Morning. An integrator that sets up water monitoring for one coastal authority at a time wants a solar-powered autonomous underwater vehicle from us. By day it floats and charges. Otherwise it runs survey lines and dives to 500 m in sea water from 4 °C up. Nobody visits it for weeks, so getting it back matters more than price: this is a premium product, about five a year. It has to run 12 hours at 150 W in total, and win back at least a quarter of a charge on a day worth five hours of full sun. Survey speed is 0.8 m/s. It must still steer and change depth when it's barely moving, and come up by itself if everything goes dead.

Their boat carries it on deck, so keep it under 2.5 m long and 1.25 m wide. The davit is small: under 220 kg empty, with proper points for lifting and towing that don't catch weed or nets. On top of that they want to add up to 25 kg of the customer's instruments, weighed in air. Someone leaning out of a dinghy must be able to stop it by hand, without tools.

Some things are fixed. The conductivity probe, the speed sensor and the acoustic modem's head all have M33x1.5 through-hull stems. The mission software runs on a PC/104 computer. At the quay it charges from their 5 A charger through a wet-mate socket with an M12 stem. It talks by radio and satellite on the surface and by sound below. How you build it, and who makes what, is up to you.

**Design reasoning**

**What the sea and the sun ask for**

At 500 m the water presses with 1025 × 9.81 × 500 = 5.0 MPa. Twelve hours at 150 W is 1.8 kWh, so I take twelve lithium-ion packs of 170 Wh, 2.04 kWh in all. A quarter of that is 0.51 kWh a day. Panels in series feed the battery directly at about 30 V, not at their own 36 V, so a sixth of their rating is lost.

**A wide deck over a narrow hull**

The obvious shape is a slim torpedo with cells on its back. At 2.5 m long and 0.3 m wide it offers 0.75 m². At 135 W/m², five hours and 30/36 of the voltage, that yields 0.42 kWh, too little. So the deck becomes a wing that carries two 85 W laminates of 1190 × 530 mm side by side. They set its width of 1130 mm. Their 4.7 A at 30 V for five hours gives 0.7 kWh, 35% of a charge.

Under the wing hangs a narrow flooded fuselage with a pressure tube for everything that must stay dry. The tube takes the sea's pressure. The fuselage is a 5 mm fairing.

**A wing that can't be crushed**

A hollow wing would see 6.3 MN on the panels' 1.26 m² alone. I fill it with syntactic foam rated for 500 m: 98 litres at 0.62 kg/l, which lift 40 kg in sea water. A keel of the same foam reaches down into the fuselage.

The skin is 5 mm PVC, rotomoulded in one hollow piece. A glass laminate would be tougher in the cold, but has to be laid up and joined by hand. Foam goes in through one of two 25 mm holes under the nose while air leaves by the other, in lifts that cure in turn. The panels lie in 2.5 mm of soft polyurethane: PVC outgrows glass by about 1 mm at each end over 30 K (595 × 30 × 6e-5), and the compound takes that in shear.

**The dry tube**

The tube is 6061, 228.6 mm outside and 203.2 inside. Flats for the saddles leave 10.2 mm of wall, where the hoop stress is 5.0 × 228.6 / (2 × 10.2) = 56 MPa. A long tube of 10.2 mm all round would buckle near 16 MPa, three times the load. Each cap has two O-rings, in a seat bored to 205 mm.

Boards, modems and the PC/104 stack stand on a bent 5052 sheet chassis, with the packs in two trays below. It slides in on three acetal cradles and is screwed to the aft cap, so tube and front cap come off a wired, testable unit.

**Steering from a standstill**

Rudder and elevators lose their grip with the square of speed: at 0.3 m/s, 0.05 m² of fin gives some 2 N. Two fixed thrusters would steer but not dive. One thruster that swings 20 degrees both ways on a universal joint turns 44 N of thrust into 15 N of side force at any speed.

Two ball screws push the thruster, each on a 51 mm lever. A 0.2 N m gearmotor on a 2 mm lead at 80% gives 2π × 0.8 × 0.2 / 0.002 = 500 N, or 24 N m at full swing. Water at 0.95 m/s square on cone and shroud asks for less than 3.5 N m. Speed is 8 degrees a second.

A knock sizes the structure: 250 N on the shroud, 219 mm behind the pivot, puts 250 × 219 / 51 = 1,070 N into an actuator, and 1,140 N at full swing. The screw is rated 1.3 kN, the rod end 4 kN and the thrust bearing 6.1 kN. One milled 20 mm hanger holds the pivot and both actuators' far ends, so their push closes inside one piece.

**Oil instead of dry motors**

In a dry actuator the sea would push the 16 mm rod in with 5.0 × 201 = 1,010 N, twice the rated push. So motor, screw and nut run in oil, with a sprung bladder that keeps it 0.3 bar above the sea. The thruster is built the same way, and its driver lies in the oil too.

A frameless motor turns the propeller directly. At 0.95 m/s I estimate 107 W at 1500 rpm, or 0.68 N m, against 0.9 N m rated. The three blades are separate nylon prints, so a damaged one is changed alone.

**Five a year: how the pieces are made**

Only wing and fuselage have moulds. Most metal pieces are turned, milled or laser-cut from 6061 and 316. Mast, tail block, tail cone, blades and sensor mounts are printed in PA12, because they are curved and carry little. Acetal bushes and the rod ends' PTFE liners insulate thruster and actuators from the hanger, so each has its own zinc.

**Lifting, towing, stopping**

No lifting or towing eye stands up to catch weed. A 316 sleeve with a cross pin passes through wing and keel ahead of the panels, and two shorter ones sit in the tail tab. Threaded sockets there would need eye bolts for each lift, and a half-screwed bolt could drop the vehicle. Each has a flange under the wing, so the glue carries no lifting load. The bow eye takes 1.2 kN; on its 68 mm flange that is 0.8 MPa. The beacon stands 95 mm to starboard, because on the centreline it would be in the tow line's way.

The hand stop is a magnet plug over a potted reed contact in the nose cover. Pulling it switches off drives and electronics, while charging goes on.

**Cables**

All leads run inside. The aft cap has ten connectors, the front cap five, plus a depth sensor and a purge plug. Power, signal and antenna connectors can't mate with one another. Within a kind they can, so the caps' plugs need coding too. On the boards, a lead swapped between 5, 12 and 24 V, or between charger and battery, could start a fire beside the packs. So each voltage, the charger and the battery have plugs with a coding key of their own, which fit nowhere else. Leads to the fuselage have loops, so that it can be lowered 300 mm and then unplugged.

**Putting it together**

The wing is filled, drilled and fitted with its inserts and panels. The chassis is wired on the aft cap and slid into the tube, which is then closed. Actuators and motor are filled with oil and joined to the hanger, and that section bolts up with four M8 screws. Saddles and straps take the tube. The fuselage follows on fourteen screws, then the two halves of the tail cone, which come off alone for the oil plug and the pivots.

**Check against the brief**

- Length and width: met, 2.27 m and 1.13 m against 2.5 and 1.25.
- Mass: to be weighed. It is about 200 kg empty as drawn, but the drop weight, instrument bay and foam called for below come on top. The fuselage holds some 85 litres and must drain through its keel holes before the davit takes it clear, since 20 litres left inside already make 220 kg. It has six holes of 40 mm. With the water inside 10 mm above the sea they pass 2 l/s (0.6 × 0.0075 m² × 0.44 m/s), so a lift that takes 45 seconds over the fuselage's height leaves 2 or 3 litres. Three holes of 12 mm would need a quarter of an hour.
- Depth: to be tested. The tube has ample reserve at 56 MPa against 240, and so have the caps (1.24 × 5.0 × (104/30)² = 75 MPa, about double at the ports), but foam, beacon and antennas are rated for just 500 m, and the ratings of probe, altimeter, speed sensor, transducer, pinger, other connectors and oil-filled electronics have yet to be confirmed.
- Endurance: likely missed, and to be tested. The packs' label gives 13.6 h, but charging stops at 4.11 V a cell, which costs roughly a tenth. That leaves 12.2 h, and 4 °C and ageing take more than the 0.2 to spare, so the packs need cells of higher capacity.
- Solar charge: to be tested. It is 35% on paper, but whatever stays switched on comes off that and must average under 8 W (190 Wh / 24 h), less once the packs hold more, and with so little buoyancy the deck floats nearly awash.
- Speed and slow steering: to be tested afloat.
- Floating up when dead: to be tested. I estimate 0.8 kg of buoyancy, but if the volume falls 3% short, it is 5 kg heavy. Coastal water 0.5% lighter costs another 1 kg. The two steel trim bars weigh 5.6 kg in water, so taking them out doesn't quite make up for both losses, and added foam must cover the rest. There is no drop weight. One must be added that lets go in a dive when power or computer fails or the stop plug is lost, but never at the surface or on deck; its size and the foam to carry it have to be worked out.
- Payload of 25 kg: missed in part. Only instruments that weigh no more in water than the bars taken out can go aboard, and there is neither a bay for large ones nor a spare connector on the tube. Both must be added, with foam to carry the load, inside the 20 kg left under the davit's limit, which the drop weight and its foam share. Even 20 kg of foam lifts only 13 kg in water (20 / 0.62 × 1.025 − 20), so weight may have to be saved elsewhere. How much do the buyer's instruments weigh in water?
- Lifting and towing points: drawn, strength not shown. Three eyes lie flush with the deck, and nothing has to be screwed in. The 1.2 kN is empty and at rest: pins, flanges and foam have to be worked out for payload and jerks. A tow line that runs straight ahead passes the beacon's sleeve at 70 mm (95 − 25), and touches it only when it leads more than about 13 degrees to starboard.
- Hand stop, M33 stems and PC/104: met. The stop plug lies 50 mm below deck level, so a hand has to reach into the water for it. The charging socket lies under the nose cover, whose eight screws have to come out first. Quay charging stays open: does the buyer's charger reach 33 V?
- Radio, satellite and acoustic links: fitted; range to be tested.
- Weeks unattended: not shown. Growth on panels and sensors needs a remedy, the zincs' life a sum.
- Cost: not costed.

Other weak spots remain. PVC turns brittle near 0 °C, so a knock on a winter deck is a risk until a tougher rotomoulding grade is found. The steering has no brake, so holding an angle under load takes current, still to be worked out. The regulator on the thruster's driver has a thin path for its heat and needs a better one.

**Still to be drawn**

The model that follows has none of these changes yet.

- Release waits for: drop weight, instrument bay with its connector and foam, packs of higher capacity, coded cap plugs, regulator's heat path.

design.py (build123d, millimetres) builds the pieces and their assembly, and ends with product, the parts list, where each made piece names the folder of its shop programs. Its other words: bodies: what moves as one, the first standing still; joins: how the copies of a body hold; joints: a tree, each at 0 in the pose drawn; loops: pins that close a linkage; couples: gears, screws, belts and cables; cables: drawn only; order: each copy with the way it comes from, and how far; show: about six seconds of the product at work; yearly: how many are made in a year; spec: the ratings, loads, sizes and flows of such a product; drives: what moves each axis; tools: tool points with their payload; balances: it walks, flies, swims or balances. Part 1 of 4:

FILE: design.py
"""A solar-powered autonomous underwater vehicle with one vectored thruster."""
import functools
import math

from build123d import *


# Wing. x runs aft from the nose probe, z up from the acoustic transducer's fairing.
DECK, UNDERSIDE, SKIN = 477, 418, 5
WING_PLAN = [(37, 146, 121), (410, 151, 90), (690, 565, 55), (1955, 565, 45)]  # x, half width, corner radius
DROOP, DROOP_X, DROOP_R = 24, 342, 380  # the nose hump's slope, and where it leaves the deck
CHIN, CHIN_X, CHIN_R = 22.5, 440, 500  # the same on the underside
EDGE_TOP_R, EDGE_UNDER_R = 24, 20
TAB_PLAN, TAB_TOP, TAB_T, TAB_EDGE_R, TAB_ROOT_R = [(1870, 152, 0), (2215, 56, 30)], 476, 28, 13, 9
SPINE_X, SPINE_Z, SPINE_R, SPINE_EDGE_R, SPINE_ROOT_R = (570, 1660), 346, 45, 20, 8  # buoyant keel inside the fuselage
VENT_GAP = 7  # lets the air out between keel and fuselage
PANEL_L, PANEL_W, PANEL_T, PANEL_X, PANEL_GAP = 1190, 530, 5, 1314, 4
CELL, CELL_PITCH, CELL_CORNER = 125, 128, 13
COVER_X, COVER_D, COVER_T, COVER_PCD, COVER_SCREWS = 162, 192, 5, 172, 8
HATCH_D, HATCH_EDGE_R, BED_SLOPE, BED_EDGE_R = 110, 14, 35, 10
BEDDING_T = 2.5  # compound under the panels, which takes 1 mm of shear at their ends
BED_Z = DECK - PANEL_T - BEDDING_T  # the glass lies flush with the deck
COVER_KEY, DECK_SOCKET = (-COVER_PCD / 2, 0), (COVER_X, -36, 334)  # the pin that lets the cover on one way only; the charging socket in the hand hole
POUR_AT, POUR_D = (75, 45), 25  # the foam's inlet and vent under the nose
BOW_EYE_X, BOW_EYE_D, BOW_EYE_FLANGE, BOW_PIN, BOW_PIN_DROP = 630, 52, (68, 5), (12, 50), 14  # flush eye for the tow line and the bridle's front leg, 1.2 kN of the weight
STERN_EYE_AT, STERN_EYE_D, STERN_EYE_BORE, STERN_EYE_FLANGE, STERN_PIN = (2000, 64), 42, 34, (54, 3), (10, 40)  # flush eyes for the bridle's rear legs, 0.4 kN each
DECK_INSERTS = [(540, -210), (540, -280)]  # spare, on the port foredeck
BEACON_X, BEACON_Y, BEACON_SLEEVE_D, BEACON_SLEEVE_TOP, BEACON_TOP = 349, 95, 49.8, 490, 542  # to starboard, clear of the tow line

# Fuselage
KEEL, FUS_HALF, FUS_MID, FUS_DRAFT, BILGE_R, FUS_WALL = 60, 152, 200, 1.5, 128, 5
FOREFOOT_X, FOREFOOT_R, FOREFOOT_ANGLE, STEM_R = 325, 440, 30, 150
TAPER_X, TAIL_X, TAIL_R, AXIS_Z = 1545, 1990, 105, 245
RIM_Z, RIM_X, RIM_SLOPE, RIM_R = 415, 414, 20.5, 900
TAIL_CUT_Z, TAIL_CUT_R = 270, 200  # the rear edge sweeps forward from this height
SIDE_SCREW_X, SIDE_SCREW_Z, TAIL_SCREW_X = range(650, 1501, 170), 385, 1925
TAIL_BLOCK_X, TAIL_BLOCK_Z, TAIL_FIN_W, TAIL_BOLT = 1903, 300, 52, (1918, 55)  # closes the fuselage over the thruster
TRIM_X, TRIM_SIZE, TRIM_PITCH = (474, 638), (160, 120, 25), 100  # with a wing of 88 kg they leave it level and 1 kg buoyant in sea water
TRIM_SPARE_X = (910, 1074, 1238)  # seats for more bars, which the trim trial fits to mouldings that come out up to 8 kg lighter
TRIM_FOOT = (46, 6.5)  # the width that stands on the keel's flat, and the rebates that clear the bilges
DRAIN_D, DRAIN_X = 40, (747, 801, 1345, 1400, 1455, 1510)  # between the seats of the trim bars; they empty the fuselage while the davit lifts it

# Mast and wet sensors
MAST_X, MAST_L, MAST_W, MAST_H, MAST_SCREW_Y = 2003, 114, 52, 89, 15
GPS_X, GPS_D, GPS_TOP, WHIP_X, WHIP_TOP = 1977, 72, 630, 2032, 882
CTD_AT, CTD_TILT, CTD_MOUNT_D, CTD_HEAD_D = (22, 0, 226), 8, 80, 66
ALTIMETER_X, ALTIMETER_Z, ALTIMETER_D, PINGER_X, PINGER_D = 356, 33, 47, 302, 33
FAIRING_X, FAIRING_SIZE, FAIRING_POCKET_X, TRANSDUCER_X = 1620, (145, 95, 25), 1578, 1645
STEM_D, SPIGOT_D, LOG_STEM = 33, 43.6, 55  # M33x1.5 stems of the through-hull sensors, and their bosses; the speed sensor's is threaded to its end
STOP_PLUG_AT, POT_AT, POT_D = (40, 8), (1695, 115), 24  # on the cover; the panels' terminals

# Pressure tube, 9 inch by 1/2 inch wall with a seal seat bored in each end, and what holds it
TUBE_X, TUBE_Z, TUBE_L, TUBE_D, TUBE_BORE = 425, 210, 1168, 228.6, 203.2
SEAL_BORE, SEAL_DEPTH, TUBE_LEAD_IN = 205, 30, (1, 3)  # the lead-in, across and along, opens to 207; a fitted O-ring is 206.4
CAP_T, CAP_SPIGOT, CAP_WEB, CAP_POCKET_D, CAP_PCD, CAP_SCREWS, CAP_JACKS = 20, 28, 30, 176, 217, 8, 3
CAP_RINGS, CAP_CORD = (-8, -18), 3.53  # AS568-265, stretched 1.5% in its groove
PORT_D, PORT_PITCH, PLUG_L = 12.7, 1.27, 52  # 1/2-20 UNF bulkhead connectors
AFT_PORTS = {"port panel": (-72, 22), "starboard panel": (72, 22), "thruster": (-48, 52), "yaw sensor": (48, 52), "pitch sensor": (-44, 22), "satellite": (24, 72),
             "radio": (-24, 72), "yaw actuator": (60, -22), "pitch actuator": (-60, -22), "transducer": (30, -50)}  # y, z from the tube's axis
FRONT_PORTS = {"probe": (-72, 22), "altimeter": (72, 22), "speed": (-48, 52), "stop": (48, 52), "deck lead": (-44, 22)}
POWER_PORTS, COAX_PORTS = ("deck lead", "port panel", "starboard panel", "thruster"), ("satellite", "radio")  # the others carry signals; no plug fits a socket of another kind
DEPTH_PORT, PURGE_PORT = (60, -40), (-60, -40)
ANODE_D, ANODE_T, CAP_ANODE_R, BONDED_SCREW, LINK_T, LINK_W = 50, 12, 65, 5, 1, 11  # each cap has a zinc, and a link from it to one of the tube's screws
SADDLE_X, SADDLE_T, SADDLE_HALF, SADDLE_Z, SADDLE_BOLT_Y, SADDLE_SEAT_Z = (760, 1350), 40, 142, 270, 72, 322
STRAP_T, STRAP_R, STRAP_W, STRAP_GAP, STRAP_BOLT_Y, LINER_T = 4, 4, 40, 1.5, 132, 1  # the bolts draw each leg to 700 N: 100 MPa in its ear
TUBE_FLAT, TUBE_FLAT_W = 2.5, (SADDLE_T + 4, SADDLE_T + 0.3)  # each saddle lies in a flat across the tube; the aft one stops it lengthwise

# Chassis and battery, with z from the tube's axis
SHEET_T, SHEET_R = 2, 2
CHASSIS_X, CHASSIS_Z, CHASSIS_W, CHASSIS_LIP, TONGUE_W, TONGUE_H = (454, 1530), -6, 160, 16, 60, 30
TONGUE_SCREWS = [(y, 14) for y in (-18, 18)]
CRADLE_X, CRADLE_T, CRADLE_SCREW_Y, CRADLE_PLAY = (459, 964, 1505), 10, 66, 0.8  # in a collision the first cradle stops against the front cap
CELL_D, CELL_L, CELL_STEP, PACK_CELLS, PACK_H, PACKS, PACK_PLUG_Y = 18, 65, 18.5, (4, 6), 69, 6, 46
TRAY_X, TRAY_L, TRAY_W, TRAY_DEPTH, TRAY_FLANGE_Y, TRAY_LIP = (732, 1196), 444.6, 116, 71, 78, 22
TRAY_SCREWS = [(x, y) for x in (-185, 0, 185) for y in (-69, 69)]
PAD_SIZE = (440, 76, 3)
CARD, CARD_HOLES, CARD_T, CARD_Y, CARD_STEP, STANDOFF_H = (96, 90), (86, 80), 1.6, -12, 15, 8
PC104_HOLES = [(-42.865, -40.005), (-42.865, 40.005), (42.865, -37.465), (42.865, 36.195)]  # PC/104, from the card's middle
SHORT_CARD, SHORT_HOLES = (56, 90), (46, 80)
LEAK_PROBE, LEAK_SCREW_Z, LEAK_GAP, LIMBER_R = (12, 22, 4), -84, 1.4, 5  # a probe on each end cradle feels the first 40 ml; water runs through a notch in the cradles
COMPASS_RISE, SIDE_Y = 60, -58  # the compass stands ahead of the cells and 70 above them
MODULES = {"Compass": (490, CARD_Y, 64, 50, 14), "GPS receiver": (790, CARD_Y, 76, 50, 14), "Radio modem": (886, CARD_Y, 100, 62, 22), "Satellite modem": (1000, CARD_Y, 112, 70, 28),
           "Acoustic modem": (1118, CARD_Y, 110, 76, 24), "Harness connector": (500, SIDE_Y, 60, 30, 16), "Diplexer": (790, SIDE_Y, 64, 30, 14)}  # x, y, length, width, height
COMPUTER_SOCKETS = {"ethernet": -18, "supply": 18}  # along its port edge
CARDS = {"Computer": 584, "Navigator": 690, "Distribution board": 1208, "Charge board": 1272, "Energy board": 1360, "Motion board": 1470}
SOCKETS = {  # where the leads plug into the boards; each voltage, the charger and the battery have plugs with a coding key of their own
    "Distribution board": {"rails": (-7, 37), "switches": (11, 38),
                           **{load: (-22, 27 - 8 * k) for k, load in enumerate(("acoustic", "satellite", "computer", "radio", "navigator", "probe", "altimeter"))}},
    "Charge board": {"solar": (-6, 36), "charger": (12, 36), "battery": (0, -38), "hold": (12, -39)},
    "Energy board": {"battery": (-26, 36), "thruster": (-12, 36), "actuators": (19, 38), "charge": (31, 36), "thermistor": (-1, 38), "hold": (8.5, 38),
                     "rails": (-28, -38), "stop": (-12, -40), "serial": (-1.5, -40), "switches": (10.5, -40), "fore leak": (21, -40), "aft leak": (31, -40)},
    "Motion board": {"power": (-28, 38), "yaw actuator": (-4, 38), "yaw sensor": (22, 38), "serial": (-28, -39), "pitch actuator": (-7, -39), "pitch sensor": (13, -39), "thruster": (29, -39)},
    "Navigator card": {"compass": (-27, -39), "speed": (-11, -39), "motion": (5, -39), "gps": (23, -39), "altimeter": (-27, 38), "depth": (-12, 38), "power": (4, 38), "host": (18, 38), "navigator": (38, 0)},
    "Thruster driver": {"supply": (-13, 22.5)}}

# Thruster support and universal joint, sized for 1100 N in an actuator (its peak push, or 250 N on the shroud)
PIVOT_X, SWING = 1985, 20
SUPPORT_X, SUPPORT_W, SUPPORT_T, SUPPORT_BOLTS = (1690, 1895), 184, 8, [(x, y) for x in (1706, 1877) for y in (-76, 76)]
HANGER_T, HANGER_X, HANGER_TOE, HANGER_FOOT, HANGER_SCREW_X, ANODE_AT = 20, 1730, 1673, 40, (1746, 1809, 1872), (1760, 340)
BUTTON_D, BUTTON_H, BUTTON_SEAT, BODY_ANODE = 24, 10, 6, (-44, 0)  # the bushes insulate thruster, propeller and actuators, so each has an anode of its own
PIN_D, PIN_L, PIN_HEAD, PIN_THREAD, BUSH_D = 8, 10, (13, 5.5), 6, 10  # ISO 7379 shoulder screws in acetal bushes
EAR_GAP, EAR_T, EAR_TIP, CROSS = 1, 8, 10, 14  # an ear stands EAR_GAP off the face that its pin seats on
BODY_EAR_W, BODY_FLANGE, BODY_D = 22, (60, 70), 120
LEVER, LUG_W, LUG_HALF, LUG_BASE, LUG_SCREW_X = 51, 18, 40, 8, 16
GIMBAL, GIMBAL_BAR, GIMBAL_W, GIMBAL_PIN_D, GIMBAL_BUSH_D = (54, 38), 5, 14, 6, 8  # the ring round each nut carrier
EYE_D, EYE_W, EYE_BALL, EYE_STUD = 20, 9, 12.7, 36  # ISO 12240-4 rod ends M6 on two posts
SENSOR_SCREWS = (16, 23)

# Steering actuators, with z forward from the gimbal. Screw and nut run in oil, and only a smooth rod passes the seal
LEAD, NUT_D, NUT_L, NUT_FLANGE, NUT_PCD, NUT_FLATS = 2, 14, 12, 4, 21, 18
CARRIER, CARRIER_T, TRAVEL = (38, 26), 16, 18.5  # the stops lie at 21.3 degrees, and at 23.1 in the corners
ROD_D, ROD_SPIGOT, ROD_FLANGE, ROD_BORE = 16, 14, (27, 8), 9
MOUNT_Z, BEARING_PROUD = 124, 0.4  # the thrust bearing stands proud of the can's wall, so that the gearmotor mount clamps it
NOSE_Z, NOSE_FACE, CAN_Z, CAN_WALL_Z, TAIL_PIVOT = CARRIER_T / 2 + TRAVEL, 40, (50, 250), (110, MOUNT_Z - BEARING_PROUD), 288
CAN_D, CAN_BORE, CAN_PCD, TAIL_FLANGE, CAN_SPIGOT = 44, 30, 37, 14, 7
WIPER, ROD_SEAL, ROD_SEAL_Z, ROD_BUSH_D = (22, 4), (24, 5), (33, 39), 25  # outside diameter, width; the seal's groove
THRUST_BEARING, COUPLING_Z, GEARMOTOR_Z, GEARMOTOR_PCD, MOUNT_SCREW_PCD = (6, 19, 12), (133, 152), 155, 22, 24  # ZKLN0619: 6.1 kN either way, at rest
TANG_T, TANG_Z = 2.5, (132.6, 138)  # the screw's driven end passes the bearing and the lock nut, so that the screw goes in from the nose with its nut on
GUIDES, GUIDE_D, GUIDE_L, GUIDE_SEAT = [(-15, 6), (15, 6)], 4, 65, 7
BLEED_Z, GLAND_H = 64, 12
GEARMOTOR_TORQUE, GEARMOTOR_RPM, SCREW_EFFICIENCY = 0.2, 220, 0.8

# Thruster, with z aft from the pivot
BALL_R, CONE_ANGLE, CONE_END, CONE_WALL, SKIRT = 92, 10.5, 162, 3, 19
SHROUD_Z, SHROUD_D, SHROUD_BORE, STRUTS, STRUT_T = (198, 240), 156, 148, 4, 4
SHROUD_LIP, SHROUD_BREAK = 1.5, 0.3  # the trailing edge, and the chamfer on both its corners
STRUT_TABS, STRUT_TAB = (171, 179), (4, 3)  # two tabs set each strut in the case for welding: where, length and width
CASE_D, CASE_Z, COLLAR_D, COLLAR_Z = 92, (82, 200), 120, 152
CONE_SEAM, CONE_POST_D = 0.3, 10  # the cone is split on the upright plane
CONE_SCREW_Z, CONE_SCREW_ANGLES, CONE_SCREW_SINK = (66, 157), (-45, 45, 135, 225), 1.2  # into the body's rim and the case's collar
CASE_BORE, LID_PCD, MOUNT_PCD, LID_PORTS = 72, 82, 72, [(-13, 22.5), (0, 0)]  # cable, compensator
OIL_PLUG_Z, OIL_PLUG_SEAT, COMPENSATOR = 114, 45, (28, 48)  # the plug stands on top of the case, where the air gathers
STATOR_D, STATOR_Z, STACK, ROTOR_BORE, MOTOR_BEARINGS, SHAFT_D = 70, 126, 18, 40, (104, 151), 12
DRIVER_Z, DRIVER_D, DRIVER_BORE, DRIVER_PCD = 102, 69, 36, 54
DRIVER_PHASES, PHASE_R = (218, 270, 322), 30  # where the motor's leads are soldered
HUB_Z, HUB_D, HUB_PIN_Z, HUB_SEAT, BLADE_Z, BLADES, SPINNER_L = (202, 228), 40, 205.5, 222, 217, 3, 34
BLADE_CHORDS, BLADE_PITCH, BLADE_TIP, BLADE_ROOT = (23, 18), 110, 72, 9
BLADE_LOCK, BLADE_LOCK_DEPTH = 14, 2.5  # the set screw's radius, and how far it passes the root's middle


LOW, HIGH = (Align.CENTER, Align.CENTER, Align.MIN), (Align.CENTER, Align.CENTER, Align.MAX)


def sin(a):
    return math.sin(math.radians(a))


def cos(a):
    return math.cos(math.radians(a))


def tan(a):
    return math.tan(math.radians(a))


def outline(corners, inset=0):
    """A face through corners (u, v, radius)."""
    with BuildSketch(mode=Mode.PRIVATE) as sketch:
        turn = sum(a[0] * b[1] - a[1] * b[0] for a, b in zip(corners, corners[1:] + corners[:1]))
        Polygon(*[c[:2] for c in (corners if turn > 0 else corners[::-1])], align=None)
        for u, v, *radius in corners:
            if radius and radius[0]:
                fillet(sketch.vertices().sort_by_distance((u, v, 0))[0], radius[0])
        if inset:
            offset(amount=-inset)
    return sketch.sketch.face()


def both_sides(half):
    return [(u, -v, r) for u, v, r in half] + half[::-1]


def border(faces):
    """The edges round a patch of faces."""
    return [e for f in faces for e in f.edges() if sum(e in g.edges() for g in faces) == 1]


def ring(pcd, count, start=0):
    return [(pcd / 2 * cos(start + 360 * k / count), pcd / 2 * sin(start + 360 * k / count)) for k in range(count)]


def grid(length, width):
    return [(x * length / 2, y * width / 2) for x in (-1, 1) for y in (-1, 1)]


def seat(origin, up):
    """A place whose z points up from a face."""
    return Plane(origin, z_dir=up).location


PRESS = 0.02  # a dowel's hole is reamed this much under its size
COARSE = {3: 0.5, 4: 0.7, 5: 0.8, 6: 1, 8: 1.25, 12: 1.75}
CLEAR = {3: 3.4, 4: 4.5, 5: 5.5, 6: 6.6, 8: 9}
X, Y, Z = Vector(1, 0, 0), Vector(0, 1, 0), Vector(0, 0, 1)


def bore(at, along, d, depth, **more):
    """A drilled hole, depth to its full diameter. more: sink (countersink's diameter), flat (no point), ream, through."""
    return {"at": Vector(at), "along": Vector(along).normalized(), "d": d, "depth": depth, **more}


def tapped(at, along, size, depth, pitch=None, through=False):
    """A threaded hole. A blind one is drilled three pitches deeper than its thread."""
    pitch = pitch or COARSE[size]
    return bore(at, along, round((size - pitch) * 20) / 20, depth + (0 if through else 3 * pitch), tap=size, pitch=pitch, thread=depth, through=through)


def drills(holes):
    """What the holes take away."""
    cutters = []
    for h in holes:
        r, over = h["d"] / 2, 2 if h.get("through") else 0
        mouth = h.get("tap", h["d"]) / 2
        sink = h.get("sink", 0) / 2
        side = [(sink, -over), (sink, 0), (mouth, sink - mouth)][not over:] if sink else [(mouth, -over)]
        if "tap" in h:
            side += [(mouth, h["thread"] + over)] + [(r, h["thread"]), (r, h["depth"])] * (not over)
        else:
            side += [(r, h["depth"] + over)]
        tip = h["depth"] + (over or (0 if h.get("flat") else r / tan(59)))
        section = Face(Wire.make_polygon([(u, 0, v) for u, v in [(0, -over), *side, (0, tip)]]))
        cutters.append(seat(h["at"], h["along"]) * Solid.revolve(section, 360, Axis.Z))
    return cutters


def turned(outside, inside=(), grooves=()):
    """The half section of a turned piece. outside, inside: (r, z, corner radius) with z rising; grooves: (z0, z1, root radius)."""
    inside = list(inside) or [(0, outside[0][1]), (0, outside[-1][1])]
    corners = list(dict.fromkeys([*outside, *inside[::-1]]))
    with BuildSketch(mode=Mode.PRIVATE) as section:
        add(outline(corners))
        for z0, z1, root in grooves:
            with Locations((root, z0)):
                Rectangle(20, z1 - z0, align=(Align.MIN, Align.MIN), mode=Mode.SUBTRACT)
    return Plane.XZ * section.sketch.face()


def ring_groove(z, bore_d, cord):
    """A groove that squeezes an O-ring by a fifth against its bore."""
    return round(z - 0.58 * cord, 2), round(z + 0.58 * cord, 2), round(bore_d / 2 - 0.8 * cord, 2)


def hump_z(x):
    return DECK - (DROOP_X - x) * tan(DROOP)


def fuselage_half(z):
    return FUS_HALF + (z - FUS_MID) * tan(FUS_DRAFT)


COVER_SEAT = Plane((COVER_X, 0, hump_z(COVER_X)), x_dir=(cos(DROOP), 0, sin(DROOP)), z_dir=(-sin(DROOP), 0, cos(DROOP)))
RECESS, PANEL_Y, PANEL_Z = (PANEL_L + PANEL_GAP, 2 * PANEL_W + 2 * PANEL_GAP), (PANEL_W + PANEL_GAP) / 2, BED_Z + BEDDING_T
PANELS = [Pos(PANEL_X, side * PANEL_Y, PANEL_Z) for side in (-1, 1)]


def wing_slab(inset):
    side = [(0, hump_z(0)), (0, UNDERSIDE - CHIN_X * tan(CHIN)), (CHIN_X, UNDERSIDE, CHIN_R), (2000, UNDERSIDE), (2000, DECK), (DROOP_X, DECK, DROOP_R)]
    with BuildPart(mode=Mode.PRIVATE) as slab:
        extrude(outline(both_sides(WING_PLAN), inset), DECK + 10, dir=(0, 0, 1))
        extrude(Plane.XZ * outline(side, inset), 600, both=True, mode=Mode.INTERSECT)
        fillet(border([f for f in slab.faces() if f.normal_at().Z > 0.5]), EDGE_TOP_R - inset)
        fillet(border([f for f in slab.faces() if f.normal_at().Z < -0.85]), EDGE_UNDER_R - inset)
    return slab.part


def wing_tab(inset):
    with BuildPart(mode=Mode.PRIVATE) as tab:
        extrude(Plane.XY.offset(TAB_TOP - inset) * outline(both_sides(TAB_PLAN), inset), TAB_T - 2 * inset, dir=(0, 0, -1))
        fillet([e for e in tab.edges().filter_by(Plane.XY) if e.center().X > TAB_PLAN[0][0] + 20], TAB_EDGE_R - inset)
    return tab.part


def wing_spine(inset):
    top = UNDERSIDE + 15
    with BuildPart(mode=Mode.PRIVATE) as spine:
        with BuildSketch(Plane.XY.offset(top)):
            with Locations((sum(SPINE_X) / 2, 0)):
                RectangleRounded(SPINE_X[1] - SPINE_X[0] - 2 * inset, 2 * (fuselage_half(top) - FUS_WALL - VENT_GAP - inset), SPINE_R - inset)
        extrude(amount=SPINE_Z + inset - top, taper=FUS_DRAFT)
        fillet(spine.edges().group_by(Axis.Z)[0], SPINE_EDGE_R - inset)
    return spine.part


def hatch(inset):
    """The hand hole through the nose hump, with draft."""
    return Solid.make_cone(HATCH_D / 2 + inset, HATCH_D / 2 + inset + 250 * tan(FUS_DRAFT), 250, Plane((COVER_X, 0, 240)))


def panel_bed(inset):
    """The recess of the solar panels, with sloping walls."""
    wider = 2 * inset * tan(BED_SLOPE / 2)
    with BuildPart(mode=Mode.PRIVATE) as bed:
        for rise in (0, 2 * PANEL_T):
            spread = wider + 2 * rise / tan(BED_SLOPE)
            with BuildSketch(Plane.XY.offset(BED_Z - inset + rise)):
                with Locations((PANEL_X, 0)):
                    RectangleRounded(RECESS[0] + spread, RECESS[1] + spread, 6 + spread / 2)
        loft(ruled=True)
    return bed.part


@functools.cache
def wing_body(inset=0):
    """The wing's outside, or a surface that far inside it."""
    with BuildPart(mode=Mode.PRIVATE) as wing:
        add(wing_slab(inset))
        add(wing_spine(inset))
        fillet([e for e in wing.edges().filter_by(Plane.XY) if abs(e.center().Z - UNDERSIDE - inset) < 0.01 and abs(e.center().Y) < FUS_HALF + 10
                and SPINE_X[0] - 1 < e.center().X < SPINE_X[1] + 1], SPINE_ROOT_R + inset)
        add(hatch(inset), mode=Mode.SUBTRACT)
        fillet([e for e in wing.edges(Select.LAST) if e.geom_type == GeomType.ELLIPSE], HATCH_EDGE_R - inset)
        add(wing_tab(inset))
        trailing = WING_PLAN[-1][0]
        fillet([e for e in wing.edges(Select.LAST) if e.bounding_box().max.X < trailing + 0.1 and e.bounding_box().size.Y < 2 * TAB_PLAN[0][1] and abs(e.center().Y) < TAB_PLAN[0][1]], TAB_ROOT_R + inset)
        add(panel_bed(inset), mode=Mode.SUBTRACT)
        fillet([e for e in wing.edges(Select.LAST) if e.bounding_box().min.Z > BED_Z - inset + 0.1], BED_EDGE_R - inset)
    return wing.part


def fuselage_section(x, inset, top):
    """A U of two bilge arcs and flared sides. Aft of TAPER_X it closes in on the thruster along parabolas."""
    run = TAIL_X - TAPER_X
    u = max(x - TAPER_X, 0) / run
    rise, narrow = AXIS_Z - TAIL_R - KEEL, fuselage_half(AXIS_Z) - TAIL_R
    under, beside = (inset * math.hypot(1, 2 * u * d / run) for d in (rise, narrow))
    keel, less = KEEL + rise * u * u + under, narrow * u * u + beside / cos(FUS_DRAFT)
    radius = BILGE_R - (BILGE_R - TAIL_R + 3) * u * u - (under + beside) / 2
    return Plane.YZ.offset(x) * outline([(less - fuselage_half(top), top), (less - fuselage_half(keel), keel, radius), (fuselage_half(keel) - less, keel, radius), (fuselage_half(top) - less, top)])


@functools.cache
def fuselage_body(inset=0, top=RIM_Z + 20, past=10):
    """The fuselage's outside, or a surface that far inside it, before it is trimmed."""
    with BuildPart(mode=Mode.PRIVATE) as hull:
        with BuildSketch(Plane.XZ):
            with BuildLine():
                keel = Line((TAPER_X, KEEL + inset), (FOREFOOT_X, KEEL + inset))
                forefoot = JernArc(keel @ 1, keel % 1, FOREFOOT_R - inset, -FOREFOOT_ANGLE)
                bow = JernArc(forefoot @ 1, forefoot % 1, STEM_R - inset, FOREFOOT_ANGLE + FUS_DRAFT - 90)
                Polyline(bow @ 1, ((bow @ 1).X - (top - (bow @ 1).Y) * tan(FUS_DRAFT), top), (TAPER_X, top), keel @ 0)
            make_face()
        extrude(amount=2 * FUS_HALF, both=True)
        flanks = [(0, fuselage_half(0) - inset / cos(FUS_DRAFT), 0), (top + 1, fuselage_half(top + 1) - inset / cos(FUS_DRAFT), 0)]
        extrude(Plane.YZ * outline([(y, z) for z, y, _ in both_sides(flanks)]), TAPER_X + 1, dir=(1, 0, 0), mode=Mode.INTERSECT)
        fillet([e for e in hull.edges() if abs(e.center().Y) > 100 and e.center().Z < top - 1 and e.center().X < TAPER_X - 1], BILGE_R - inset)
        loft([fuselage_section(TAPER_X + (TAIL_X + past - TAPER_X) * k / 6, inset, top) for k in range(7)])
    return hull.part


def rim_profile():
    """Seen from the side: what is left of the fuselage once it is trimmed."""
    sweep = math.degrees(math.asin((RIM_Z - TAIL_CUT_Z) / TAIL_CUT_R))
    with BuildSketch(mode=Mode.PRIVATE) as side:
        with BuildLine():
            edge = Polyline((0, RIM_Z - RIM_X * tan(RIM_SLOPE)), (0, 0), (TAIL_X, 0), (TAIL_X, TAIL_CUT_Z))
            arc = JernArc(edge @ 1, (0, 1), TAIL_CUT_R, sweep)
            Polyline(arc @ 1, (RIM_X, RIM_Z), edge @ 0)
        make_face()
        fillet(side.vertices().sort_by_distance((RIM_X, RIM_Z, 0))[0], RIM_R)
    return Plane.XZ * side.sketch.face()


def side_screw(x, side):
    """Where a screw's head bears on the fuselage."""
    run, narrow = TAIL_X - TAPER_X, fuselage_half(AXIS_Z) - TAIL_R
    u = max(x - TAPER_X, 0) / run
    return seat((x, side * (fuselage_half(SIDE_SCREW_Z) - narrow * u * u), SIDE_SCREW_Z), (2 * narrow * u / run, side, -tan(FUS_DRAFT)))


def into(place):
    return -place.z_axis.direction


SIDE_SCREWS = [side_screw(x, side) for side in (-1, 1) for x in SIDE_SCREW_X]
TAIL_SCREWS = [side_screw(TAIL_SCREW_X, side) for side in (-1, 1)]
COVER_HOLES = ring(COVER_PCD, COVER_SCREWS, 180 / COVER_SCREWS)
TAIL_BOLTS = [(TAIL_BOLT[0], side * TAIL_BOLT[1]) for side in (-1, 1)]
SADDLE_BOLTS = [(x, side * SADDLE_BOLT_Y) for x in SADDLE_X for side in (-1, 1)]
MAST_SCREWS = [(MAST_X, side * MAST_SCREW_Y) for side in (-1, 1)]
POTS = [(POT_AT[0], side * POT_AT[1]) for side in (-1, 1)]
TRIM_SCREWS, TRIM_SPARE_HOLES = ([x + way * TRIM_PITCH / 2 for x in seats for way in (-1, 1)] for seats in (TRIM_X, TRIM_SPARE_X))
STERN_EYES = [(STERN_EYE_AT[0], side * STERN_EYE_AT[1]) for side in (-1, 1)]
INSERT_D, INSERT_L, KEY_D, KEY_L, KEY_PROUD = 14, 30, 6, 30, 4
INSERT_FLOAT = 2  # the holes are deeper by this: the side inserts cure screwed to the fuselage, and so meet its wall as moulded
SMALL_INSERTS = [*(p * Pos(0, 0, -FUS_WALL) for p in SIDE_SCREWS), *(COVER_SEAT.location * Pos(u, v) for u, v in COVER_HOLES), *(seat((x, y, UNDERSIDE), -Z) for x, y in TAIL_BOLTS),
                 *(seat((x, y, DECK), Z) for x, y in DECK_INSERTS)]
LARGE_INSERTS = [*(seat((x, y, SPINE_Z), -Z) for x, y in SADDLE_BOLTS), *(seat((x, y, UNDERSIDE), -Z) for x, y in SUPPORT_BOLTS)]
WING_HOLES = [
    *(bore(p.position, into(p), INSERT_D + 0.1, INSERT_L + INSERT_FLOAT * (k < len(SIDE_SCREWS))) for k, p in enumerate(SMALL_INSERTS + LARGE_INSERTS)),
    bore((BOW_EYE_X, 0, DECK), -Z, BOW_EYE_D, DECK - SPINE_Z, through=True, flat=True),
    *(bore((x, y, TAB_TOP), -Z, STERN_EYE_D, TAB_T, through=True) for x, y in STERN_EYES),
    bore((BEACON_X, BEACON_Y, DECK), -Z, BEACON_SLEEVE_D + 0.2, 112, through=True, flat=True),
    *(bore((x, y, BED_Z), -Z, POT_D + 1, BED_Z - UNDERSIDE, through=True) for x, y in POTS),
    *(bore((x, y, TAB_TOP), -Z, CLEAR[6], TAB_T, through=True) for x, y in MAST_SCREWS),
    bore((GPS_X, 0, TAB_TOP), -Z, 22, TAB_T, through=True),  # passes the antenna leads' plugs
    bore(COVER_SEAT.from_local_coords(COVER_KEY), -COVER_SEAT.z_dir, KEY_D + 0.1, KEY_L - KEY_PROUD)]
POUR_HOLES = [bore((POUR_AT[0], side * POUR_AT[1], UNDERSIDE - (CHIN_X - POUR_AT[0]) * tan(CHIN)), (-sin(CHIN), 0, cos(CHIN)), POUR_D, SKIN, through=True, flat=True) for side in (-1, 1)]
CTD_SEAT = Plane(CTD_AT, x_dir=(0, 1, 0), z_dir=(-cos(CTD_TILT), 0, -sin(CTD_TILT))).location
FUSELAGE_HOLES = [
    *(bore(p.position, into(p), CLEAR[5], FUS_WALL, through=True, sink=11.2) for p in SIDE_SCREWS + TAIL_SCREWS),
    *(bore((x, 0, KEEL), Z, CLEAR[5], FUS_WALL, through=True, sink=11.2) for x in TRIM_SCREWS + TRIM_SPARE_HOLES),
    bore((CTD_SEAT * Pos(0, 0, -6)).position, into(CTD_SEAT), SPIGOT_D + 0.4, 14, through=True, flat=True),
    bore((ALTIMETER_X, 0, KEEL), Z, ALTIMETER_D + 1, 8, through=True, flat=True),
    bore((TRANSDUCER_X, 0, KEEL), Z, SPIGOT_D + 0.4, 16, through=True, flat=True),
    *(bore((x, 0, KEEL), Z, DRAIN_D, 8, through=True) for x in DRAIN_X),
    bore((FAIRING_POCKET_X, 0, KEEL), Z, 12, 8, through=True)]  # vents the fairing


def make_wing_shell():
    with BuildPart() as shell:
        add(wing_body())
        add(wing_body(SKIN), mode=Mode.SUBTRACT)
        add(drills(POUR_HOLES + WING_HOLES), mode=Mode.SUBTRACT)
    return shell.part


BOND_LINE = 0.1


def make_wing_core():
    """Syntactic foam for 500 m. The wing hangs nose up with its two pour holes highest, and is filled in lifts of 100 that cure in turn; then shell and core are drilled as one."""
    with BuildPart() as core:
        add(wing_body(SKIN + BOND_LINE))
        add(drills(WING_HOLES), mode=Mode.SUBTRACT)
    return core.part


def make_panel_bedding():
    """Two-part polyurethane, which cures through without air. The panels are pressed into it until it has risen round their edges to the deck."""
    with BuildPart() as bedding:
        add(panel_bed(0))
        split(bisect_by=Plane.XY.offset(DECK), keep=Keep.BOTTOM)
        with Locations(*PANELS):
            Box(PANEL_L, PANEL_W, PANEL_T, align=LOW, mode=Mode.SUBTRACT)
        with Locations(*[(x, y, PANEL_Z) for x, y in POTS]):
            Hole(POT_D / 2 + 0.5)
    return bedding.part


def make_fuselage():
    """Flooded."""
    with BuildPart() as fuselage:
        add(fuselage_body())
        add(fuselage_body(FUS_WALL, RIM_Z + 21), mode=Mode.SUBTRACT)
        extrude(rim_profile(), 200, both=True, mode=Mode.INTERSECT)
        add(drills(FUSELAGE_HOLES), mode=Mode.SUBTRACT)
    return fuselage.part


# ---- Fittings of the hull
COVER_OUT = [(COVER_D / 2, 0), (COVER_D / 2, COVER_T - 2), (COVER_D / 2 - 2, COVER_T)]
COVER_DRILLED = [*(bore((u, v, COVER_T), -Z, CLEAR[5], COVER_T, through=True, sink=11.2) for u, v in COVER_HOLES), bore((*STOP_PLUG_AT, COVER_T), -Z, 12.2, COVER_T, through=True),
                 bore((*COVER_KEY, COVER_T), -Z, KEY_D + 0.3, COVER_T, through=True), bore((48, -16, COVER_T), -Z, 3, COVER_T, through=True)]  # the last two take the key and let the air out of the hand hole


def make_access_cover():
    with BuildPart() as cover:
        revolve(turned(COVER_OUT), Axis.Z)
        Hole(STEM_D / 2 + 0.2)  # speed sensor
        add(drills(COVER_DRILLED), mode=Mode.SUBTRACT)
    return cover.part


def hard_point(d, length, flange):
    """The outside of a sleeve that is bonded through the wing from below, so that the wing lies on its flange."""
    r = d / 2 - BOND_LINE
    return [(flange[0] / 2 - 1, -flange[1]), (flange[0] / 2, 1 - flange[1]), (flange[0] / 2, 0), (r, 0), (r, length - 0.5), (r - 0.5, length)]


BOW_EYE_L, BOW_EYE_BORES = DECK - SPINE_Z, (46, 42)
BOW_EYE_OUT, BOW_EYE_STEP = hard_point(BOW_EYE_D, BOW_EYE_L, BOW_EYE_FLANGE), BOW_EYE_L - 2 * BOW_PIN_DROP
BOW_EYE_IN = [(BOW_EYE_BORES[0] / 2, -BOW_EYE_FLANGE[1]), (BOW_EYE_BORES[0] / 2, BOW_EYE_STEP - 4), (BOW_EYE_BORES[1] / 2, BOW_EYE_STEP), (BOW_EYE_BORES[1] / 2, BOW_EYE_L - 2), (BOW_EYE_BORES[1] / 2 + 2, BOW_EYE_L)]
BOW_EYE_HOLES = [bore((0, BOW_EYE_D / 2, BOW_EYE_L - BOW_PIN_DROP), -Y, BOW_PIN[0] - PRESS, BOW_EYE_D, through=True, ream=True)]
STERN_EYE_OUT = hard_point(STERN_EYE_D, TAB_T, STERN_EYE_FLANGE)
STERN_EYE_IN = [(STERN_EYE_BORE / 2 + 1, -STERN_EYE_FLANGE[1]), (STERN_EYE_BORE / 2, 1 - STERN_EYE_FLANGE[1]), (STERN_EYE_BORE / 2, TAB_T - 2), (STERN_EYE_BORE / 2 + 2, TAB_T)]
STERN_EYE_HOLES = [bore((0, STERN_EYE_D / 2, TAB_T / 2), -Y, STERN_PIN[0] - PRESS, STERN_EYE_D, through=True, ream=True)]


def make_bow_eye():
    """A line or snap hook goes round its cross pin, which the wing shuts in."""
    with BuildPart() as eye:
        revolve(turned(BOW_EYE_OUT, BOW_EYE_IN), Axis.Z)
        add(drills(BOW_EYE_HOLES), mode=Mode.SUBTRACT)
    return eye.part


def make_stern_eye():
    """Open below, so that a hook goes round its cross pin."""
    with BuildPart() as eye:
        revolve(turned(STERN_EYE_OUT, STERN_EYE_IN), Axis.Z)
        add(drills(STERN_EYE_HOLES), mode=Mode.SUBTRACT)
    return eye.part


def make_mast():
    wells = [(x - MAST_X, 0) for x in (GPS_X, WHIP_X)]
    with BuildPart() as mast:
        with BuildSketch():
            Ellipse(MAST_L / 2, MAST_W / 2)
        extrude(amount=MAST_H)
        fillet(mast.edges().group_by(Axis.Z)[-1], 4)
        with BuildSketch():  # wells for the antennas' nuts and a way for their leads
            with Locations(*wells):
                Circle(14)
            Rectangle(WHIP_X - GPS_X, 10)
        extrude(amount=MAST_H - 8, mode=Mode.SUBTRACT)
        with Locations(*[(x, y, MAST_H) for x, y in wells]):
            Hole(6.2)
        with Locations((0, 0, MAST_H)):  # lets the air out
            Hole(1.5)
        add(drills([bore((x - MAST_X, y, 0), Z, 7, 16, flat=True) for x, y in MAST_SCREWS]), mode=Mode.SUBTRACT)
    return mast.part


TAIL_BLOCK_ROOF, TAIL_BLOCK_PLAY, TAIL_PAD_D = 8, 1.5, 16  # the fuselage's wall bears on two pads only, and the fin stands as far clear of the moulded wing


def make_tail_block():
    """Closes the fuselage round the thruster's ball and hides the mast leads"""
    length, fin_x, gap, root = TAIL_X + 5 - TAIL_BLOCK_X, TAIL_BLOCK_X + 25, WING_PLAN[-1][0] + TAIL_BLOCK_PLAY, TAB_TOP - TAB_T
    with BuildPart() as block:
        with Locations((TAIL_BLOCK_X, 0, TAIL_BLOCK_Z)):
            Box(length, 2 * FUS_HALF, UNDERSIDE - TAIL_BLOCK_Z, align=(Align.MIN, Align.CENTER, Align.MIN))
        add(fuselage_body(FUS_WALL + TAIL_BLOCK_PLAY, RIM_Z + 21), mode=Mode.INTERSECT)
        with Locations(*[p * Pos(0, 0, -FUS_WALL - 0.1) for p in TAIL_SCREWS]):
            Cylinder(TAIL_PAD_D / 2, 2 * TAIL_BLOCK_PLAY, align=HIGH)
        extrude(Pos(0, 0, UNDERSIDE - RIM_Z) * rim_profile(), 200, both=True, mode=Mode.INTERSECT)
        with BuildSketch(Plane.XY.offset(TAIL_BLOCK_Z + 20)):  # fin up to the wing's tab
            with Locations(((fin_x + TAIL_X + 6) / 2, 0)):
                RectangleRounded(TAIL_X + 6 - fin_x, TAIL_FIN_W, 14)
        extrude(amount=root - TAIL_BLOCK_PLAY - TAIL_BLOCK_Z - 20)
        with BuildSketch(Plane.XZ):  # clears the trailing edge
            add(outline([(TAIL_BLOCK_X - 1, UNDERSIDE), (gap, UNDERSIDE, 17), (gap, root - TAB_ROOT_R), (gap + TAB_ROOT_R, root), (TAIL_BLOCK_X - 1, root)]))
        extrude(amount=TAIL_FIN_W, both=True, mode=Mode.SUBTRACT)
        with BuildSketch(Plane.XZ):  # hollow from the front and from below
            add(outline([(TAIL_BLOCK_X - 1, TAIL_BLOCK_Z - 1), (TAIL_X - 9, TAIL_BLOCK_Z - 1), (TAIL_X - 32, SIDE_SCREW_Z - 25, 60), (TAIL_BLOCK_X + 23, UNDERSIDE - TAIL_BLOCK_ROOF), (TAIL_BLOCK_X - 1, UNDERSIDE - TAIL_BLOCK_ROOF)]))
        extrude(amount=88, both=True, mode=Mode.SUBTRACT)
        with BuildSketch(Plane.XZ):  # way of the mast leads
            add(outline([(GPS_X + 10, DECK), (GPS_X - 12, DECK), (GPS_X - 12, 412, 15), (TAIL_BLOCK_X + 20, 400), (TAIL_BLOCK_X + 20, 370), (GPS_X + 10, 370, 20)]))
        extrude(amount=12, both=True, mode=Mode.SUBTRACT)
        with Locations((PIVOT_X, 0, AXIS_Z)):
            Sphere(BALL_R + 8, rotation=(0, 90, 0), mode=Mode.SUBTRACT)
        add(drills([bore((x, y, UNDERSIDE), -Z, CLEAR[5], TAIL_BLOCK_ROOF, through=True) for x, y in TAIL_BOLTS]), mode=Mode.SUBTRACT)
        add(drills([bore(p.position, into(p), 6, FUS_WALL + 13, flat=True) for p in TAIL_SCREWS]), mode=Mode.SUBTRACT)
    return block.part


BEACON_D, BEACON_L, LENS_D, BEACON_COLLAR_H, SLEEVE_LEDGE, BEACON_SCREW_DROP = 40, 188, 30, 12, 5, 8  # the beacon stands on a ledge and lifts out from the deck
SLEEVE_L = SLEEVE_LEDGE + BEACON_L + BEACON_COLLAR_H
SLEEVE_OUT = [(BEACON_SLEEVE_D / 2 - 1, 0), (BEACON_SLEEVE_D / 2, 1), (BEACON_SLEEVE_D / 2, SLEEVE_L - 3), (BEACON_SLEEVE_D / 2 - 3, SLEEVE_L)]
SLEEVE_IN = [(BEACON_D / 2 - 1.5, 0), (BEACON_D / 2 - 1.5, SLEEVE_LEDGE), (BEACON_D / 2 + 0.2, SLEEVE_LEDGE), (BEACON_D / 2 + 0.2, SLEEVE_L - 0.5), (BEACON_D / 2 + 0.7, SLEEVE_L)]
SLEEVE_HOLES = [tapped((BEACON_SLEEVE_D / 2, 0, SLEEVE_L - BEACON_SCREW_DROP), -X, 4, 6, through=True)]
BEACON_COLLAR_OUT = [(BEACON_D / 2 - 0.4, 0), (BEACON_D / 2, 0.4), (BEACON_D / 2, BEACON_COLLAR_H)]
BEACON_COLLAR_IN = [(LENS_D / 2 + 0.3, 0), (LENS_D / 2 + 0.3, BEACON_COLLAR_H)]


def make_beacon_sleeve():
    with BuildPart() as sleeve:
        revolve(turned(SLEEVE_OUT, SLEEVE_IN), Axis.Z)
        add(drills(SLEEVE_HOLES), mode=Mode.SUBTRACT)
    return sleeve.part


def make_beacon_collar():
    """Lies on the beacon's shoulder, and the sleeve's set screw locks it."""
    with BuildPart() as collar:
        revolve(turned(BEACON_COLLAR_OUT, BEACON_COLLAR_IN), Axis.Z)
    return collar.part


SHELF_W, SHELF_T, SHELF_H, SHELF_BACK = 26, 6, 26, 13


def make_socket_shelf():
    """Holds the charging and data socket upright in the hand hole. Its back follows the hole's wall"""
    x, y, top = DECK_SOCKET
    with BuildPart() as shelf:
        with BuildSketch(Plane.XY.offset(top - SHELF_T)):
            with Locations((x, y - SHELF_W / 2)):
                SlotOverall(2 * SHELF_W, SHELF_W, rotation=90)
        extrude(amount=SHELF_T)
        with Locations((x, y - SHELF_BACK, top)):
            Box(SHELF_W, SHELF_BACK, SHELF_H - SHELF_T, align=(Align.CENTER, Align.MAX, Align.MIN))
        add(hatch(-BOND_LINE), mode=Mode.INTERSECT)
        with Locations(DECK_SOCKET):
            Hole(6.2)
    return shelf.part


CTD_MOUNT_L = 24


def make_probe_mount():
    """Seats the conductivity probe. Its back follows the bow."""
    with BuildPart() as mount:
        Cylinder(CTD_MOUNT_D / 2, CTD_MOUNT_L, align=HIGH)
        fillet(mount.edges().group_by(Axis.Z)[-1], 2)
        add(CTD_SEAT.inverse() * fuselage_body(-0.1), mode=Mode.SUBTRACT)
        Cylinder(SPIGOT_D / 2, CTD_MOUNT_L, align=HIGH)
        Hole(STEM_D / 2 + 0.2)
    return mount.part


FAIRING_TOP, TRANSDUCER_D, TRANSDUCER_Z = 76, 70, (3, 39)  # its face lies back in the fairing, clear of the ground


def make_transducer_fairing():
    with BuildPart() as fairing:
        with BuildSketch():
            with Locations((FAIRING_X, 0)):
                RectangleRounded(*FAIRING_SIZE)
        extrude(amount=KEEL + 25)
        fillet(fairing.edges().group_by(Axis.Z)[0], 4)
        add(fuselage_body(-0.1), mode=Mode.SUBTRACT)
        with Locations((TRANSDUCER_X, 0, 0)):
            Cylinder(SPIGOT_D / 2, FAIRING_TOP, align=LOW)
            Cylinder(TRANSDUCER_D / 2 + 0.3, TRANSDUCER_Z[1], align=LOW, mode=Mode.SUBTRACT)
            Hole(STEM_D / 2 + 0.2)
        with BuildSketch(Plane.XY.offset(6)):  # lightened
            with Locations((FAIRING_POCKET_X, 0)):
                RectangleRounded(44, FAIRING_SIZE[1] - 22, 15)
        extrude(amount=KEEL + 25, mode=Mode.SUBTRACT)
        with Locations((FAIRING_POCKET_X, 0, 6)):
            Hole(3)
    return fairing.part


BLOCK_TOP, BLOCK_WALL, BLOCK_SCREW_Z, PINGER_Z = 112, 9, 100, 74
BLOCK_SOCKETS = [(ALTIMETER_X, ALTIMETER_D), (PINGER_X, PINGER_D)]


def make_sensor_block():
    """Holds the altimeter and the pinger upright on the keel"""
    with BuildPart() as block:
        with BuildSketch(Plane.XY.offset(KEEL)):
            for x, d in BLOCK_SOCKETS:
                with Locations((x, 0)):
                    Circle(d / 2 + BLOCK_WALL)
            with Locations(((ALTIMETER_X + PINGER_X) / 2, 0)):
                Rectangle(ALTIMETER_X - PINGER_X, PINGER_D + 6)
        extrude(amount=BLOCK_TOP - KEEL)
        add(fuselage_body(FUS_WALL + 0.1, RIM_Z + 21), mode=Mode.INTERSECT)
        for (x, d), floor in zip(BLOCK_SOCKETS, (KEEL, PINGER_Z)):
            add(drills([bore((x, 0, BLOCK_TOP), -Z, d + 0.4, BLOCK_TOP - floor, flat=True, sink=d + 2.4), bore((x, -d / 2 - BLOCK_WALL, BLOCK_SCREW_Z), Y, 6, BLOCK_WALL, through=True)]), mode=Mode.SUBTRACT)
    return block.part


TRIM_HOLES = [tapped((way * TRIM_PITCH / 2, 0, 0), Z, 5, 13) for way in (-1, 1)]


def make_trim_weight():
    """Flat bar, cut to length at the trim trial."""
    length, width, _ = TRIM_SIZE
    with BuildPart() as weight:
        Box(*TRIM_SIZE, align=LOW)
        with GridLocations(0, width, 1, 2):
            Box(length, width - TRIM_FOOT[0], TRIM_FOOT[1], align=LOW, mode=Mode.SUBTRACT)
        add(drills(TRIM_HOLES), mode=Mode.SUBTRACT)
    return weight.part


# ---- Pressure tube
TUBE_HOLES = [tapped((x, y, z), way, 5, 12) for z, way in ((0, Z), (TUBE_L, -Z)) for x, y in ring(CAP_PCD, CAP_SCREWS, 22.5)]


TUBE_MOUTH = [(SEAL_BORE / 2 + TUBE_LEAD_IN[0], 0), (SEAL_BORE / 2, TUBE_LEAD_IN[1]), (SEAL_BORE / 2, SEAL_DEPTH), (TUBE_BORE / 2, SEAL_DEPTH)]

TUBE_OUT, TUBE_IN = [(TUBE_D / 2, 0), (TUBE_D / 2, TUBE_L)], TUBE_MOUTH + [(r, TUBE_L - z) for r, z in TUBE_MOUTH[::-1]]
TUBE_FLATS = [(x - TUBE_X, width) for x, width in zip(SADDLE_X, TUBE_FLAT_W)]


def make_pressure_tube():
    with BuildPart() as tube:
        revolve(turned(TUBE_OUT, TUBE_IN), Axis.Z)
        for z, width in TUBE_FLATS:
            with Locations((0, TUBE_D / 2, z)):
                Box(TUBE_D, 2 * TUBE_FLAT, width, mode=Mode.SUBTRACT)
        add(drills(TUBE_HOLES), mode=Mode.SUBTRACT)
    return tube.part


CAP_FLOOR, CAP_FIT = CAP_T - CAP_WEB, SEAL_BORE / 2 - 0.1
CAP_OUT = [(CAP_FIT - 1, -CAP_SPIGOT), (CAP_FIT, 3 - CAP_SPIGOT), (CAP_FIT, 0), (TUBE_D / 2, 0), (TUBE_D / 2, CAP_T - 1), (TUBE_D / 2 - 1, CAP_T)]
CAP_IN = [(CAP_POCKET_D / 2 + 1, -CAP_SPIGOT), (CAP_POCKET_D / 2, 1 - CAP_SPIGOT), (CAP_POCKET_D / 2, CAP_FLOOR, 3), (0, CAP_FLOOR), (0, CAP_T)]
CAP_GROOVES = [ring_groove(z, SEAL_BORE, CAP_CORD) for z in CAP_RINGS]
AFT_CAP = Plane((TUBE_X + TUBE_L, 0, TUBE_Z), x_dir=Y, z_dir=X).location
FRONT_CAP = Plane((TUBE_X, 0, TUBE_Z), x_dir=-Y, z_dir=-X).location
CAP_BOLTS, CAP_ANODE = ring(CAP_PCD, CAP_SCREWS, 22.5), ring(2 * CAP_ANODE_R, CAP_SCREWS, 22.5)[BONDED_SCREW]
TONGUE_HOLES = [tapped((y, z, CAP_FLOOR), Z, 5, 11) for y, z in TONGUE_SCREWS]


def cap_holes(ports):
    return [*(bore((x, y, CAP_T), -Z, CLEAR[5], CAP_T, through=True) for x, y in CAP_BOLTS), tapped((*CAP_ANODE, CAP_T), -Z, 6, 15),
            *(tapped((x, y, CAP_T), -Z, 6, CAP_T, through=True) for x, y in ring(CAP_PCD, CAP_JACKS, 90)),  # three M6 x 50 screws jack the cap off the tube's end
            *(tapped((x, y, CAP_T), -Z, PORT_D, CAP_WEB, PORT_PITCH, through=True) for x, y in ports)]


AFT_CAP_HOLES = cap_holes(AFT_PORTS.values()) + TONGUE_HOLES
FRONT_CAP_HOLES = cap_holes([(-y, z) for y, z in (*FRONT_PORTS.values(), DEPTH_PORT, PURGE_PORT)])


def end_cap(holes):
    with BuildPart() as cap:
        revolve(turned(CAP_OUT, CAP_IN, CAP_GROOVES), Axis.Z)
        add(drills(holes), mode=Mode.SUBTRACT)
    return cap.part


def make_aft_cap():
    return end_cap(AFT_CAP_HOLES)


def make_front_cap():
    return end_cap(FRONT_CAP_HOLES)


def make_bonding_link():
    """The anodising parts cap and tube. Both screws stand in bare threads, so this link puts the tube on the cap's zinc"""
    with BuildPart() as link:
        with BuildSketch():
            with Locations(CAP_ANODE):
                Circle(ANODE_D / 2)
            with BuildLine() as middle:
                Line(CAP_ANODE, CAP_BOLTS[BONDED_SCREW])
            SlotArc(middle.edge(), LINK_W)
            for at, size in ((CAP_ANODE, 6), (CAP_BOLTS[BONDED_SCREW], 5)):
                with Locations(at):
                    Circle(CLEAR[size] / 2, mode=Mode.SUBTRACT)
        extrude(amount=LINK_T)
    return link.part


ACROSS = Plane((0, 0, TUBE_Z), x_dir=Y, z_dir=X)  # x to starboard, y up and z aft, on the tube's axis
SADDLE_TOP, SADDLE_FOOT, SADDLE_SEAT = SPINE_Z - TUBE_Z, SADDLE_Z - TUBE_Z, SADDLE_SEAT_Z - TUBE_Z
SADDLE_HOLES = [h for side in (-1, 1) for h in (bore((side * SADDLE_BOLT_Y, SADDLE_TOP, 0), -Y, CLEAR[8], SADDLE_TOP - SADDLE_SEAT, through=True), tapped((side * STRAP_BOLT_Y, SADDLE_FOOT, 0), Y, 6, 24))]


def make_saddle():
    with BuildPart() as saddle:
        with BuildSketch():
            add(outline([(-SADDLE_HALF, SADDLE_FOOT, 2), (SADDLE_HALF, SADDLE_FOOT, 2), (SADDLE_HALF, SADDLE_TOP, 8), (-SADDLE_HALF, SADDLE_TOP, 8)]))
            Circle(TUBE_D / 2, mode=Mode.SUBTRACT)
            with Locations((0, TUBE_D / 2)):  # lies in the tube's flat
                Rectangle(SADDLE_BOLT_Y, 2 * TUBE_FLAT)
            with Locations(*[(side * SADDLE_BOLT_Y, SADDLE_SEAT - 30) for side in (-1, 1)]):  # seats of the bolts, and a way for the water
                RectangleRounded(36, 60, 5.5, mode=Mode.SUBTRACT)
        extrude(amount=SADDLE_T / 2, both=True)
        add(drills(SADDLE_HOLES), mode=Mode.SUBTRACT)
    return saddle.part


STRAP_EAR, STRAP_IN, LINER_RISE = SADDLE_FOOT - STRAP_GAP, TUBE_D / 2 + LINER_T, 20  # upper face of the ears; inner radius
STRAP_HOLES = [bore((side * STRAP_BOLT_Y, STRAP_EAR, 0), -Y, CLEAR[6], STRAP_T, through=True) for side in (-1, 1)]


def make_strap():
    r, t = STRAP_IN, STRAP_T
    with BuildPart() as strap:
        with BuildSketch():
            add(outline([(r, 0), (r + t, 0), (r + t, STRAP_EAR - t, STRAP_R), (SADDLE_HALF, STRAP_EAR - t), (SADDLE_HALF, STRAP_EAR), (r, STRAP_EAR, STRAP_R + t)]))
            mirror(about=Plane.YZ)
            with BuildSketch(mode=Mode.ADD):
                Circle(r + t)
                Circle(r, mode=Mode.SUBTRACT)
                split(bisect_by=Plane.XZ)
        extrude(amount=STRAP_W / 2, both=True)
        add(drills(STRAP_HOLES), mode=Mode.SUBTRACT)
    return strap.part


def make_strap_liner():
    """Keeps the stainless strap off the tube's anodising."""
    with BuildPart() as liner:
        with BuildSketch():
            Circle(STRAP_IN)
            Circle(TUBE_D / 2, mode=Mode.SUBTRACT)
            split(bisect_by=Plane.XZ)
            with GridLocations(TUBE_D + LINER_T, 0, 2, 1):
                Rectangle(LINER_T, LINER_RISE, align=(Align.CENTER, Align.MIN))
        extrude(amount=STRAP_W / 2, both=True)
    return liner.part


# ---- Chassis, with x as in the vehicle and z from its underside
CHASSIS = Pos(0, 0, TUBE_Z + CHASSIS_Z)
TONGUE_X = TUBE_X + TUBE_L + CAP_FLOOR
PACK_L, PACK_W = (n * CELL_STEP for n in PACK_CELLS)
PACK_X = [x + (k - (PACKS - 1) / 2) * PACK_L for x in TRAY_X for k in range(PACKS)]
CRADLE_SCREWS = [(x, side * CRADLE_SCREW_Y) for x in CRADLE_X for side in (-1, 1)]
TRAY_BOLTS = [(x + u, v) for x in TRAY_X for u, v in TRAY_SCREWS]
HOLE_PATTERNS = {**{name: grid(*CARD_HOLES) for name in CARDS}, "Computer": PC104_HOLES, "Charge board": grid(*SHORT_HOLES), "Distribution board": grid(*SHORT_HOLES)}
CARD_POSTS = {name: [(x + u, CARD_Y + v) for u, v in HOLE_PATTERNS[name]] for name, x in CARDS.items()}
MODULE_POSTS = {name: [(x + u, y + v) for u, v in grid(length - 8, width - 10)] for name, (x, y, length, width, _) in MODULES.items()}
POSTS = [p for posts in (*CARD_POSTS.values(), *MODULE_POSTS.values()) for p in posts]
CHASSIS_HOLES = [*((p, 4.2) for p in POSTS), *((p, CLEAR[4]) for p in CRADLE_SCREWS + TRAY_BOLTS), *(((x, PACK_PLUG_Y), 14) for x in PACK_X)]


def channel(half, height):
    """The section of a sheet with both edges bent up."""
    t, r = SHEET_T, SHEET_R
    return outline([(-half, height), (-half, 0, r + t), (half, 0, r + t), (half, height), (half - t, height), (half - t, t, r), (t - half, t, r), (t - half, height)])


def make_chassis():
    t, r, start = SHEET_T, SHEET_R, CHASSIS_X[1] - 1
    with BuildPart() as chassis:
        extrude(Plane.YZ.offset(CHASSIS_X[0]) * channel(CHASSIS_W / 2, CHASSIS_LIP), CHASSIS_X[1] - CHASSIS_X[0], dir=X)
        tongue = outline([(start, 0), (TONGUE_X, 0, r + t), (TONGUE_X, TONGUE_H), (TONGUE_X - t, TONGUE_H), (TONGUE_X - t, t, r), (start, t)])
        extrude(Plane.XZ * tongue, TONGUE_W / 2, both=True)
        with BuildSketch():
            for at, d in CHASSIS_HOLES:
                with Locations(at):
                    Circle(d / 2)
        extrude(amount=t, mode=Mode.SUBTRACT)
        add(drills([bore((TONGUE_X, y, z - CHASSIS_Z), -X, CLEAR[5], t, through=True) for y, z in TONGUE_SCREWS]), mode=Mode.SUBTRACT)
    return chassis.part


TRAY_LIP_W, TRAY_BODY_L = TRAY_W - 16, TRAY_L - 9


def make_battery_tray():
    """A hat section with a lip at each end; z from its underside."""
    t, r, half, top = SHEET_T, SHEET_R, TRAY_W / 2, TRAY_DEPTH + SHEET_T
    side = [(half, 0, r + t), (half, top - t, r), (TRAY_FLANGE_Y, top - t, 0), (TRAY_FLANGE_Y, top, 0), (half - t, top, r + t), (half - t, t, r)]
    with BuildPart() as tray:
        extrude(Plane.YZ * outline(side + [(-y, z, radius) for y, z, radius in side[::-1]]), TRAY_BODY_L / 2, both=True)
        extrude(Plane.XZ * channel(TRAY_L / 2 + t, TRAY_LIP), TRAY_LIP_W / 2, both=True)
        add(drills([bore((x, y, top), -Z, 5.4, t, through=True) for x, y in TRAY_SCREWS]), mode=Mode.SUBTRACT)
    return tray.part


CRADLE_HOLES = [*(tapped((side * CRADLE_SCREW_Y, CHASSIS_Z, 0), -Y, 4, 12) for side in (-1, 1)), tapped((0, LEAK_SCREW_Z, CRADLE_T / 2), -Z, 3, CRADLE_T, through=True)]


def make_cradle():
    """Slides on the floor of the tube's bore, which is left as drawn, and carries the chassis."""
    with BuildPart() as cradle:
        with BuildSketch():
            with Locations((0, 0.1 - CRADLE_PLAY)):
                Circle(TUBE_BORE / 2 - CRADLE_PLAY)
            with Locations((0, CHASSIS_Z + 60)):
                RectangleRounded(CHASSIS_W + 2, 120, 4.4, mode=Mode.SUBTRACT)
            with Locations((0, 45)):
                Rectangle(TUBE_BORE, TUBE_BORE, align=(Align.CENTER, Align.MIN), mode=Mode.SUBTRACT)
            with Locations((0, -50)):
                SlotOverall(100, 44, mode=Mode.SUBTRACT)
            with Locations((0, -TUBE_BORE / 2)):
                Circle(LIMBER_R, mode=Mode.SUBTRACT)
        extrude(amount=CRADLE_T / 2, both=True)
        add(drills(CRADLE_HOLES), mode=Mode.SUBTRACT)
    return cradle.part


def make_battery_pad():
    with BuildPart() as pad:
        with BuildSketch():
            RectangleRounded(*PAD_SIZE[:2], 5)
        extrude(amount=PAD_SIZE[2])
    return pad.part
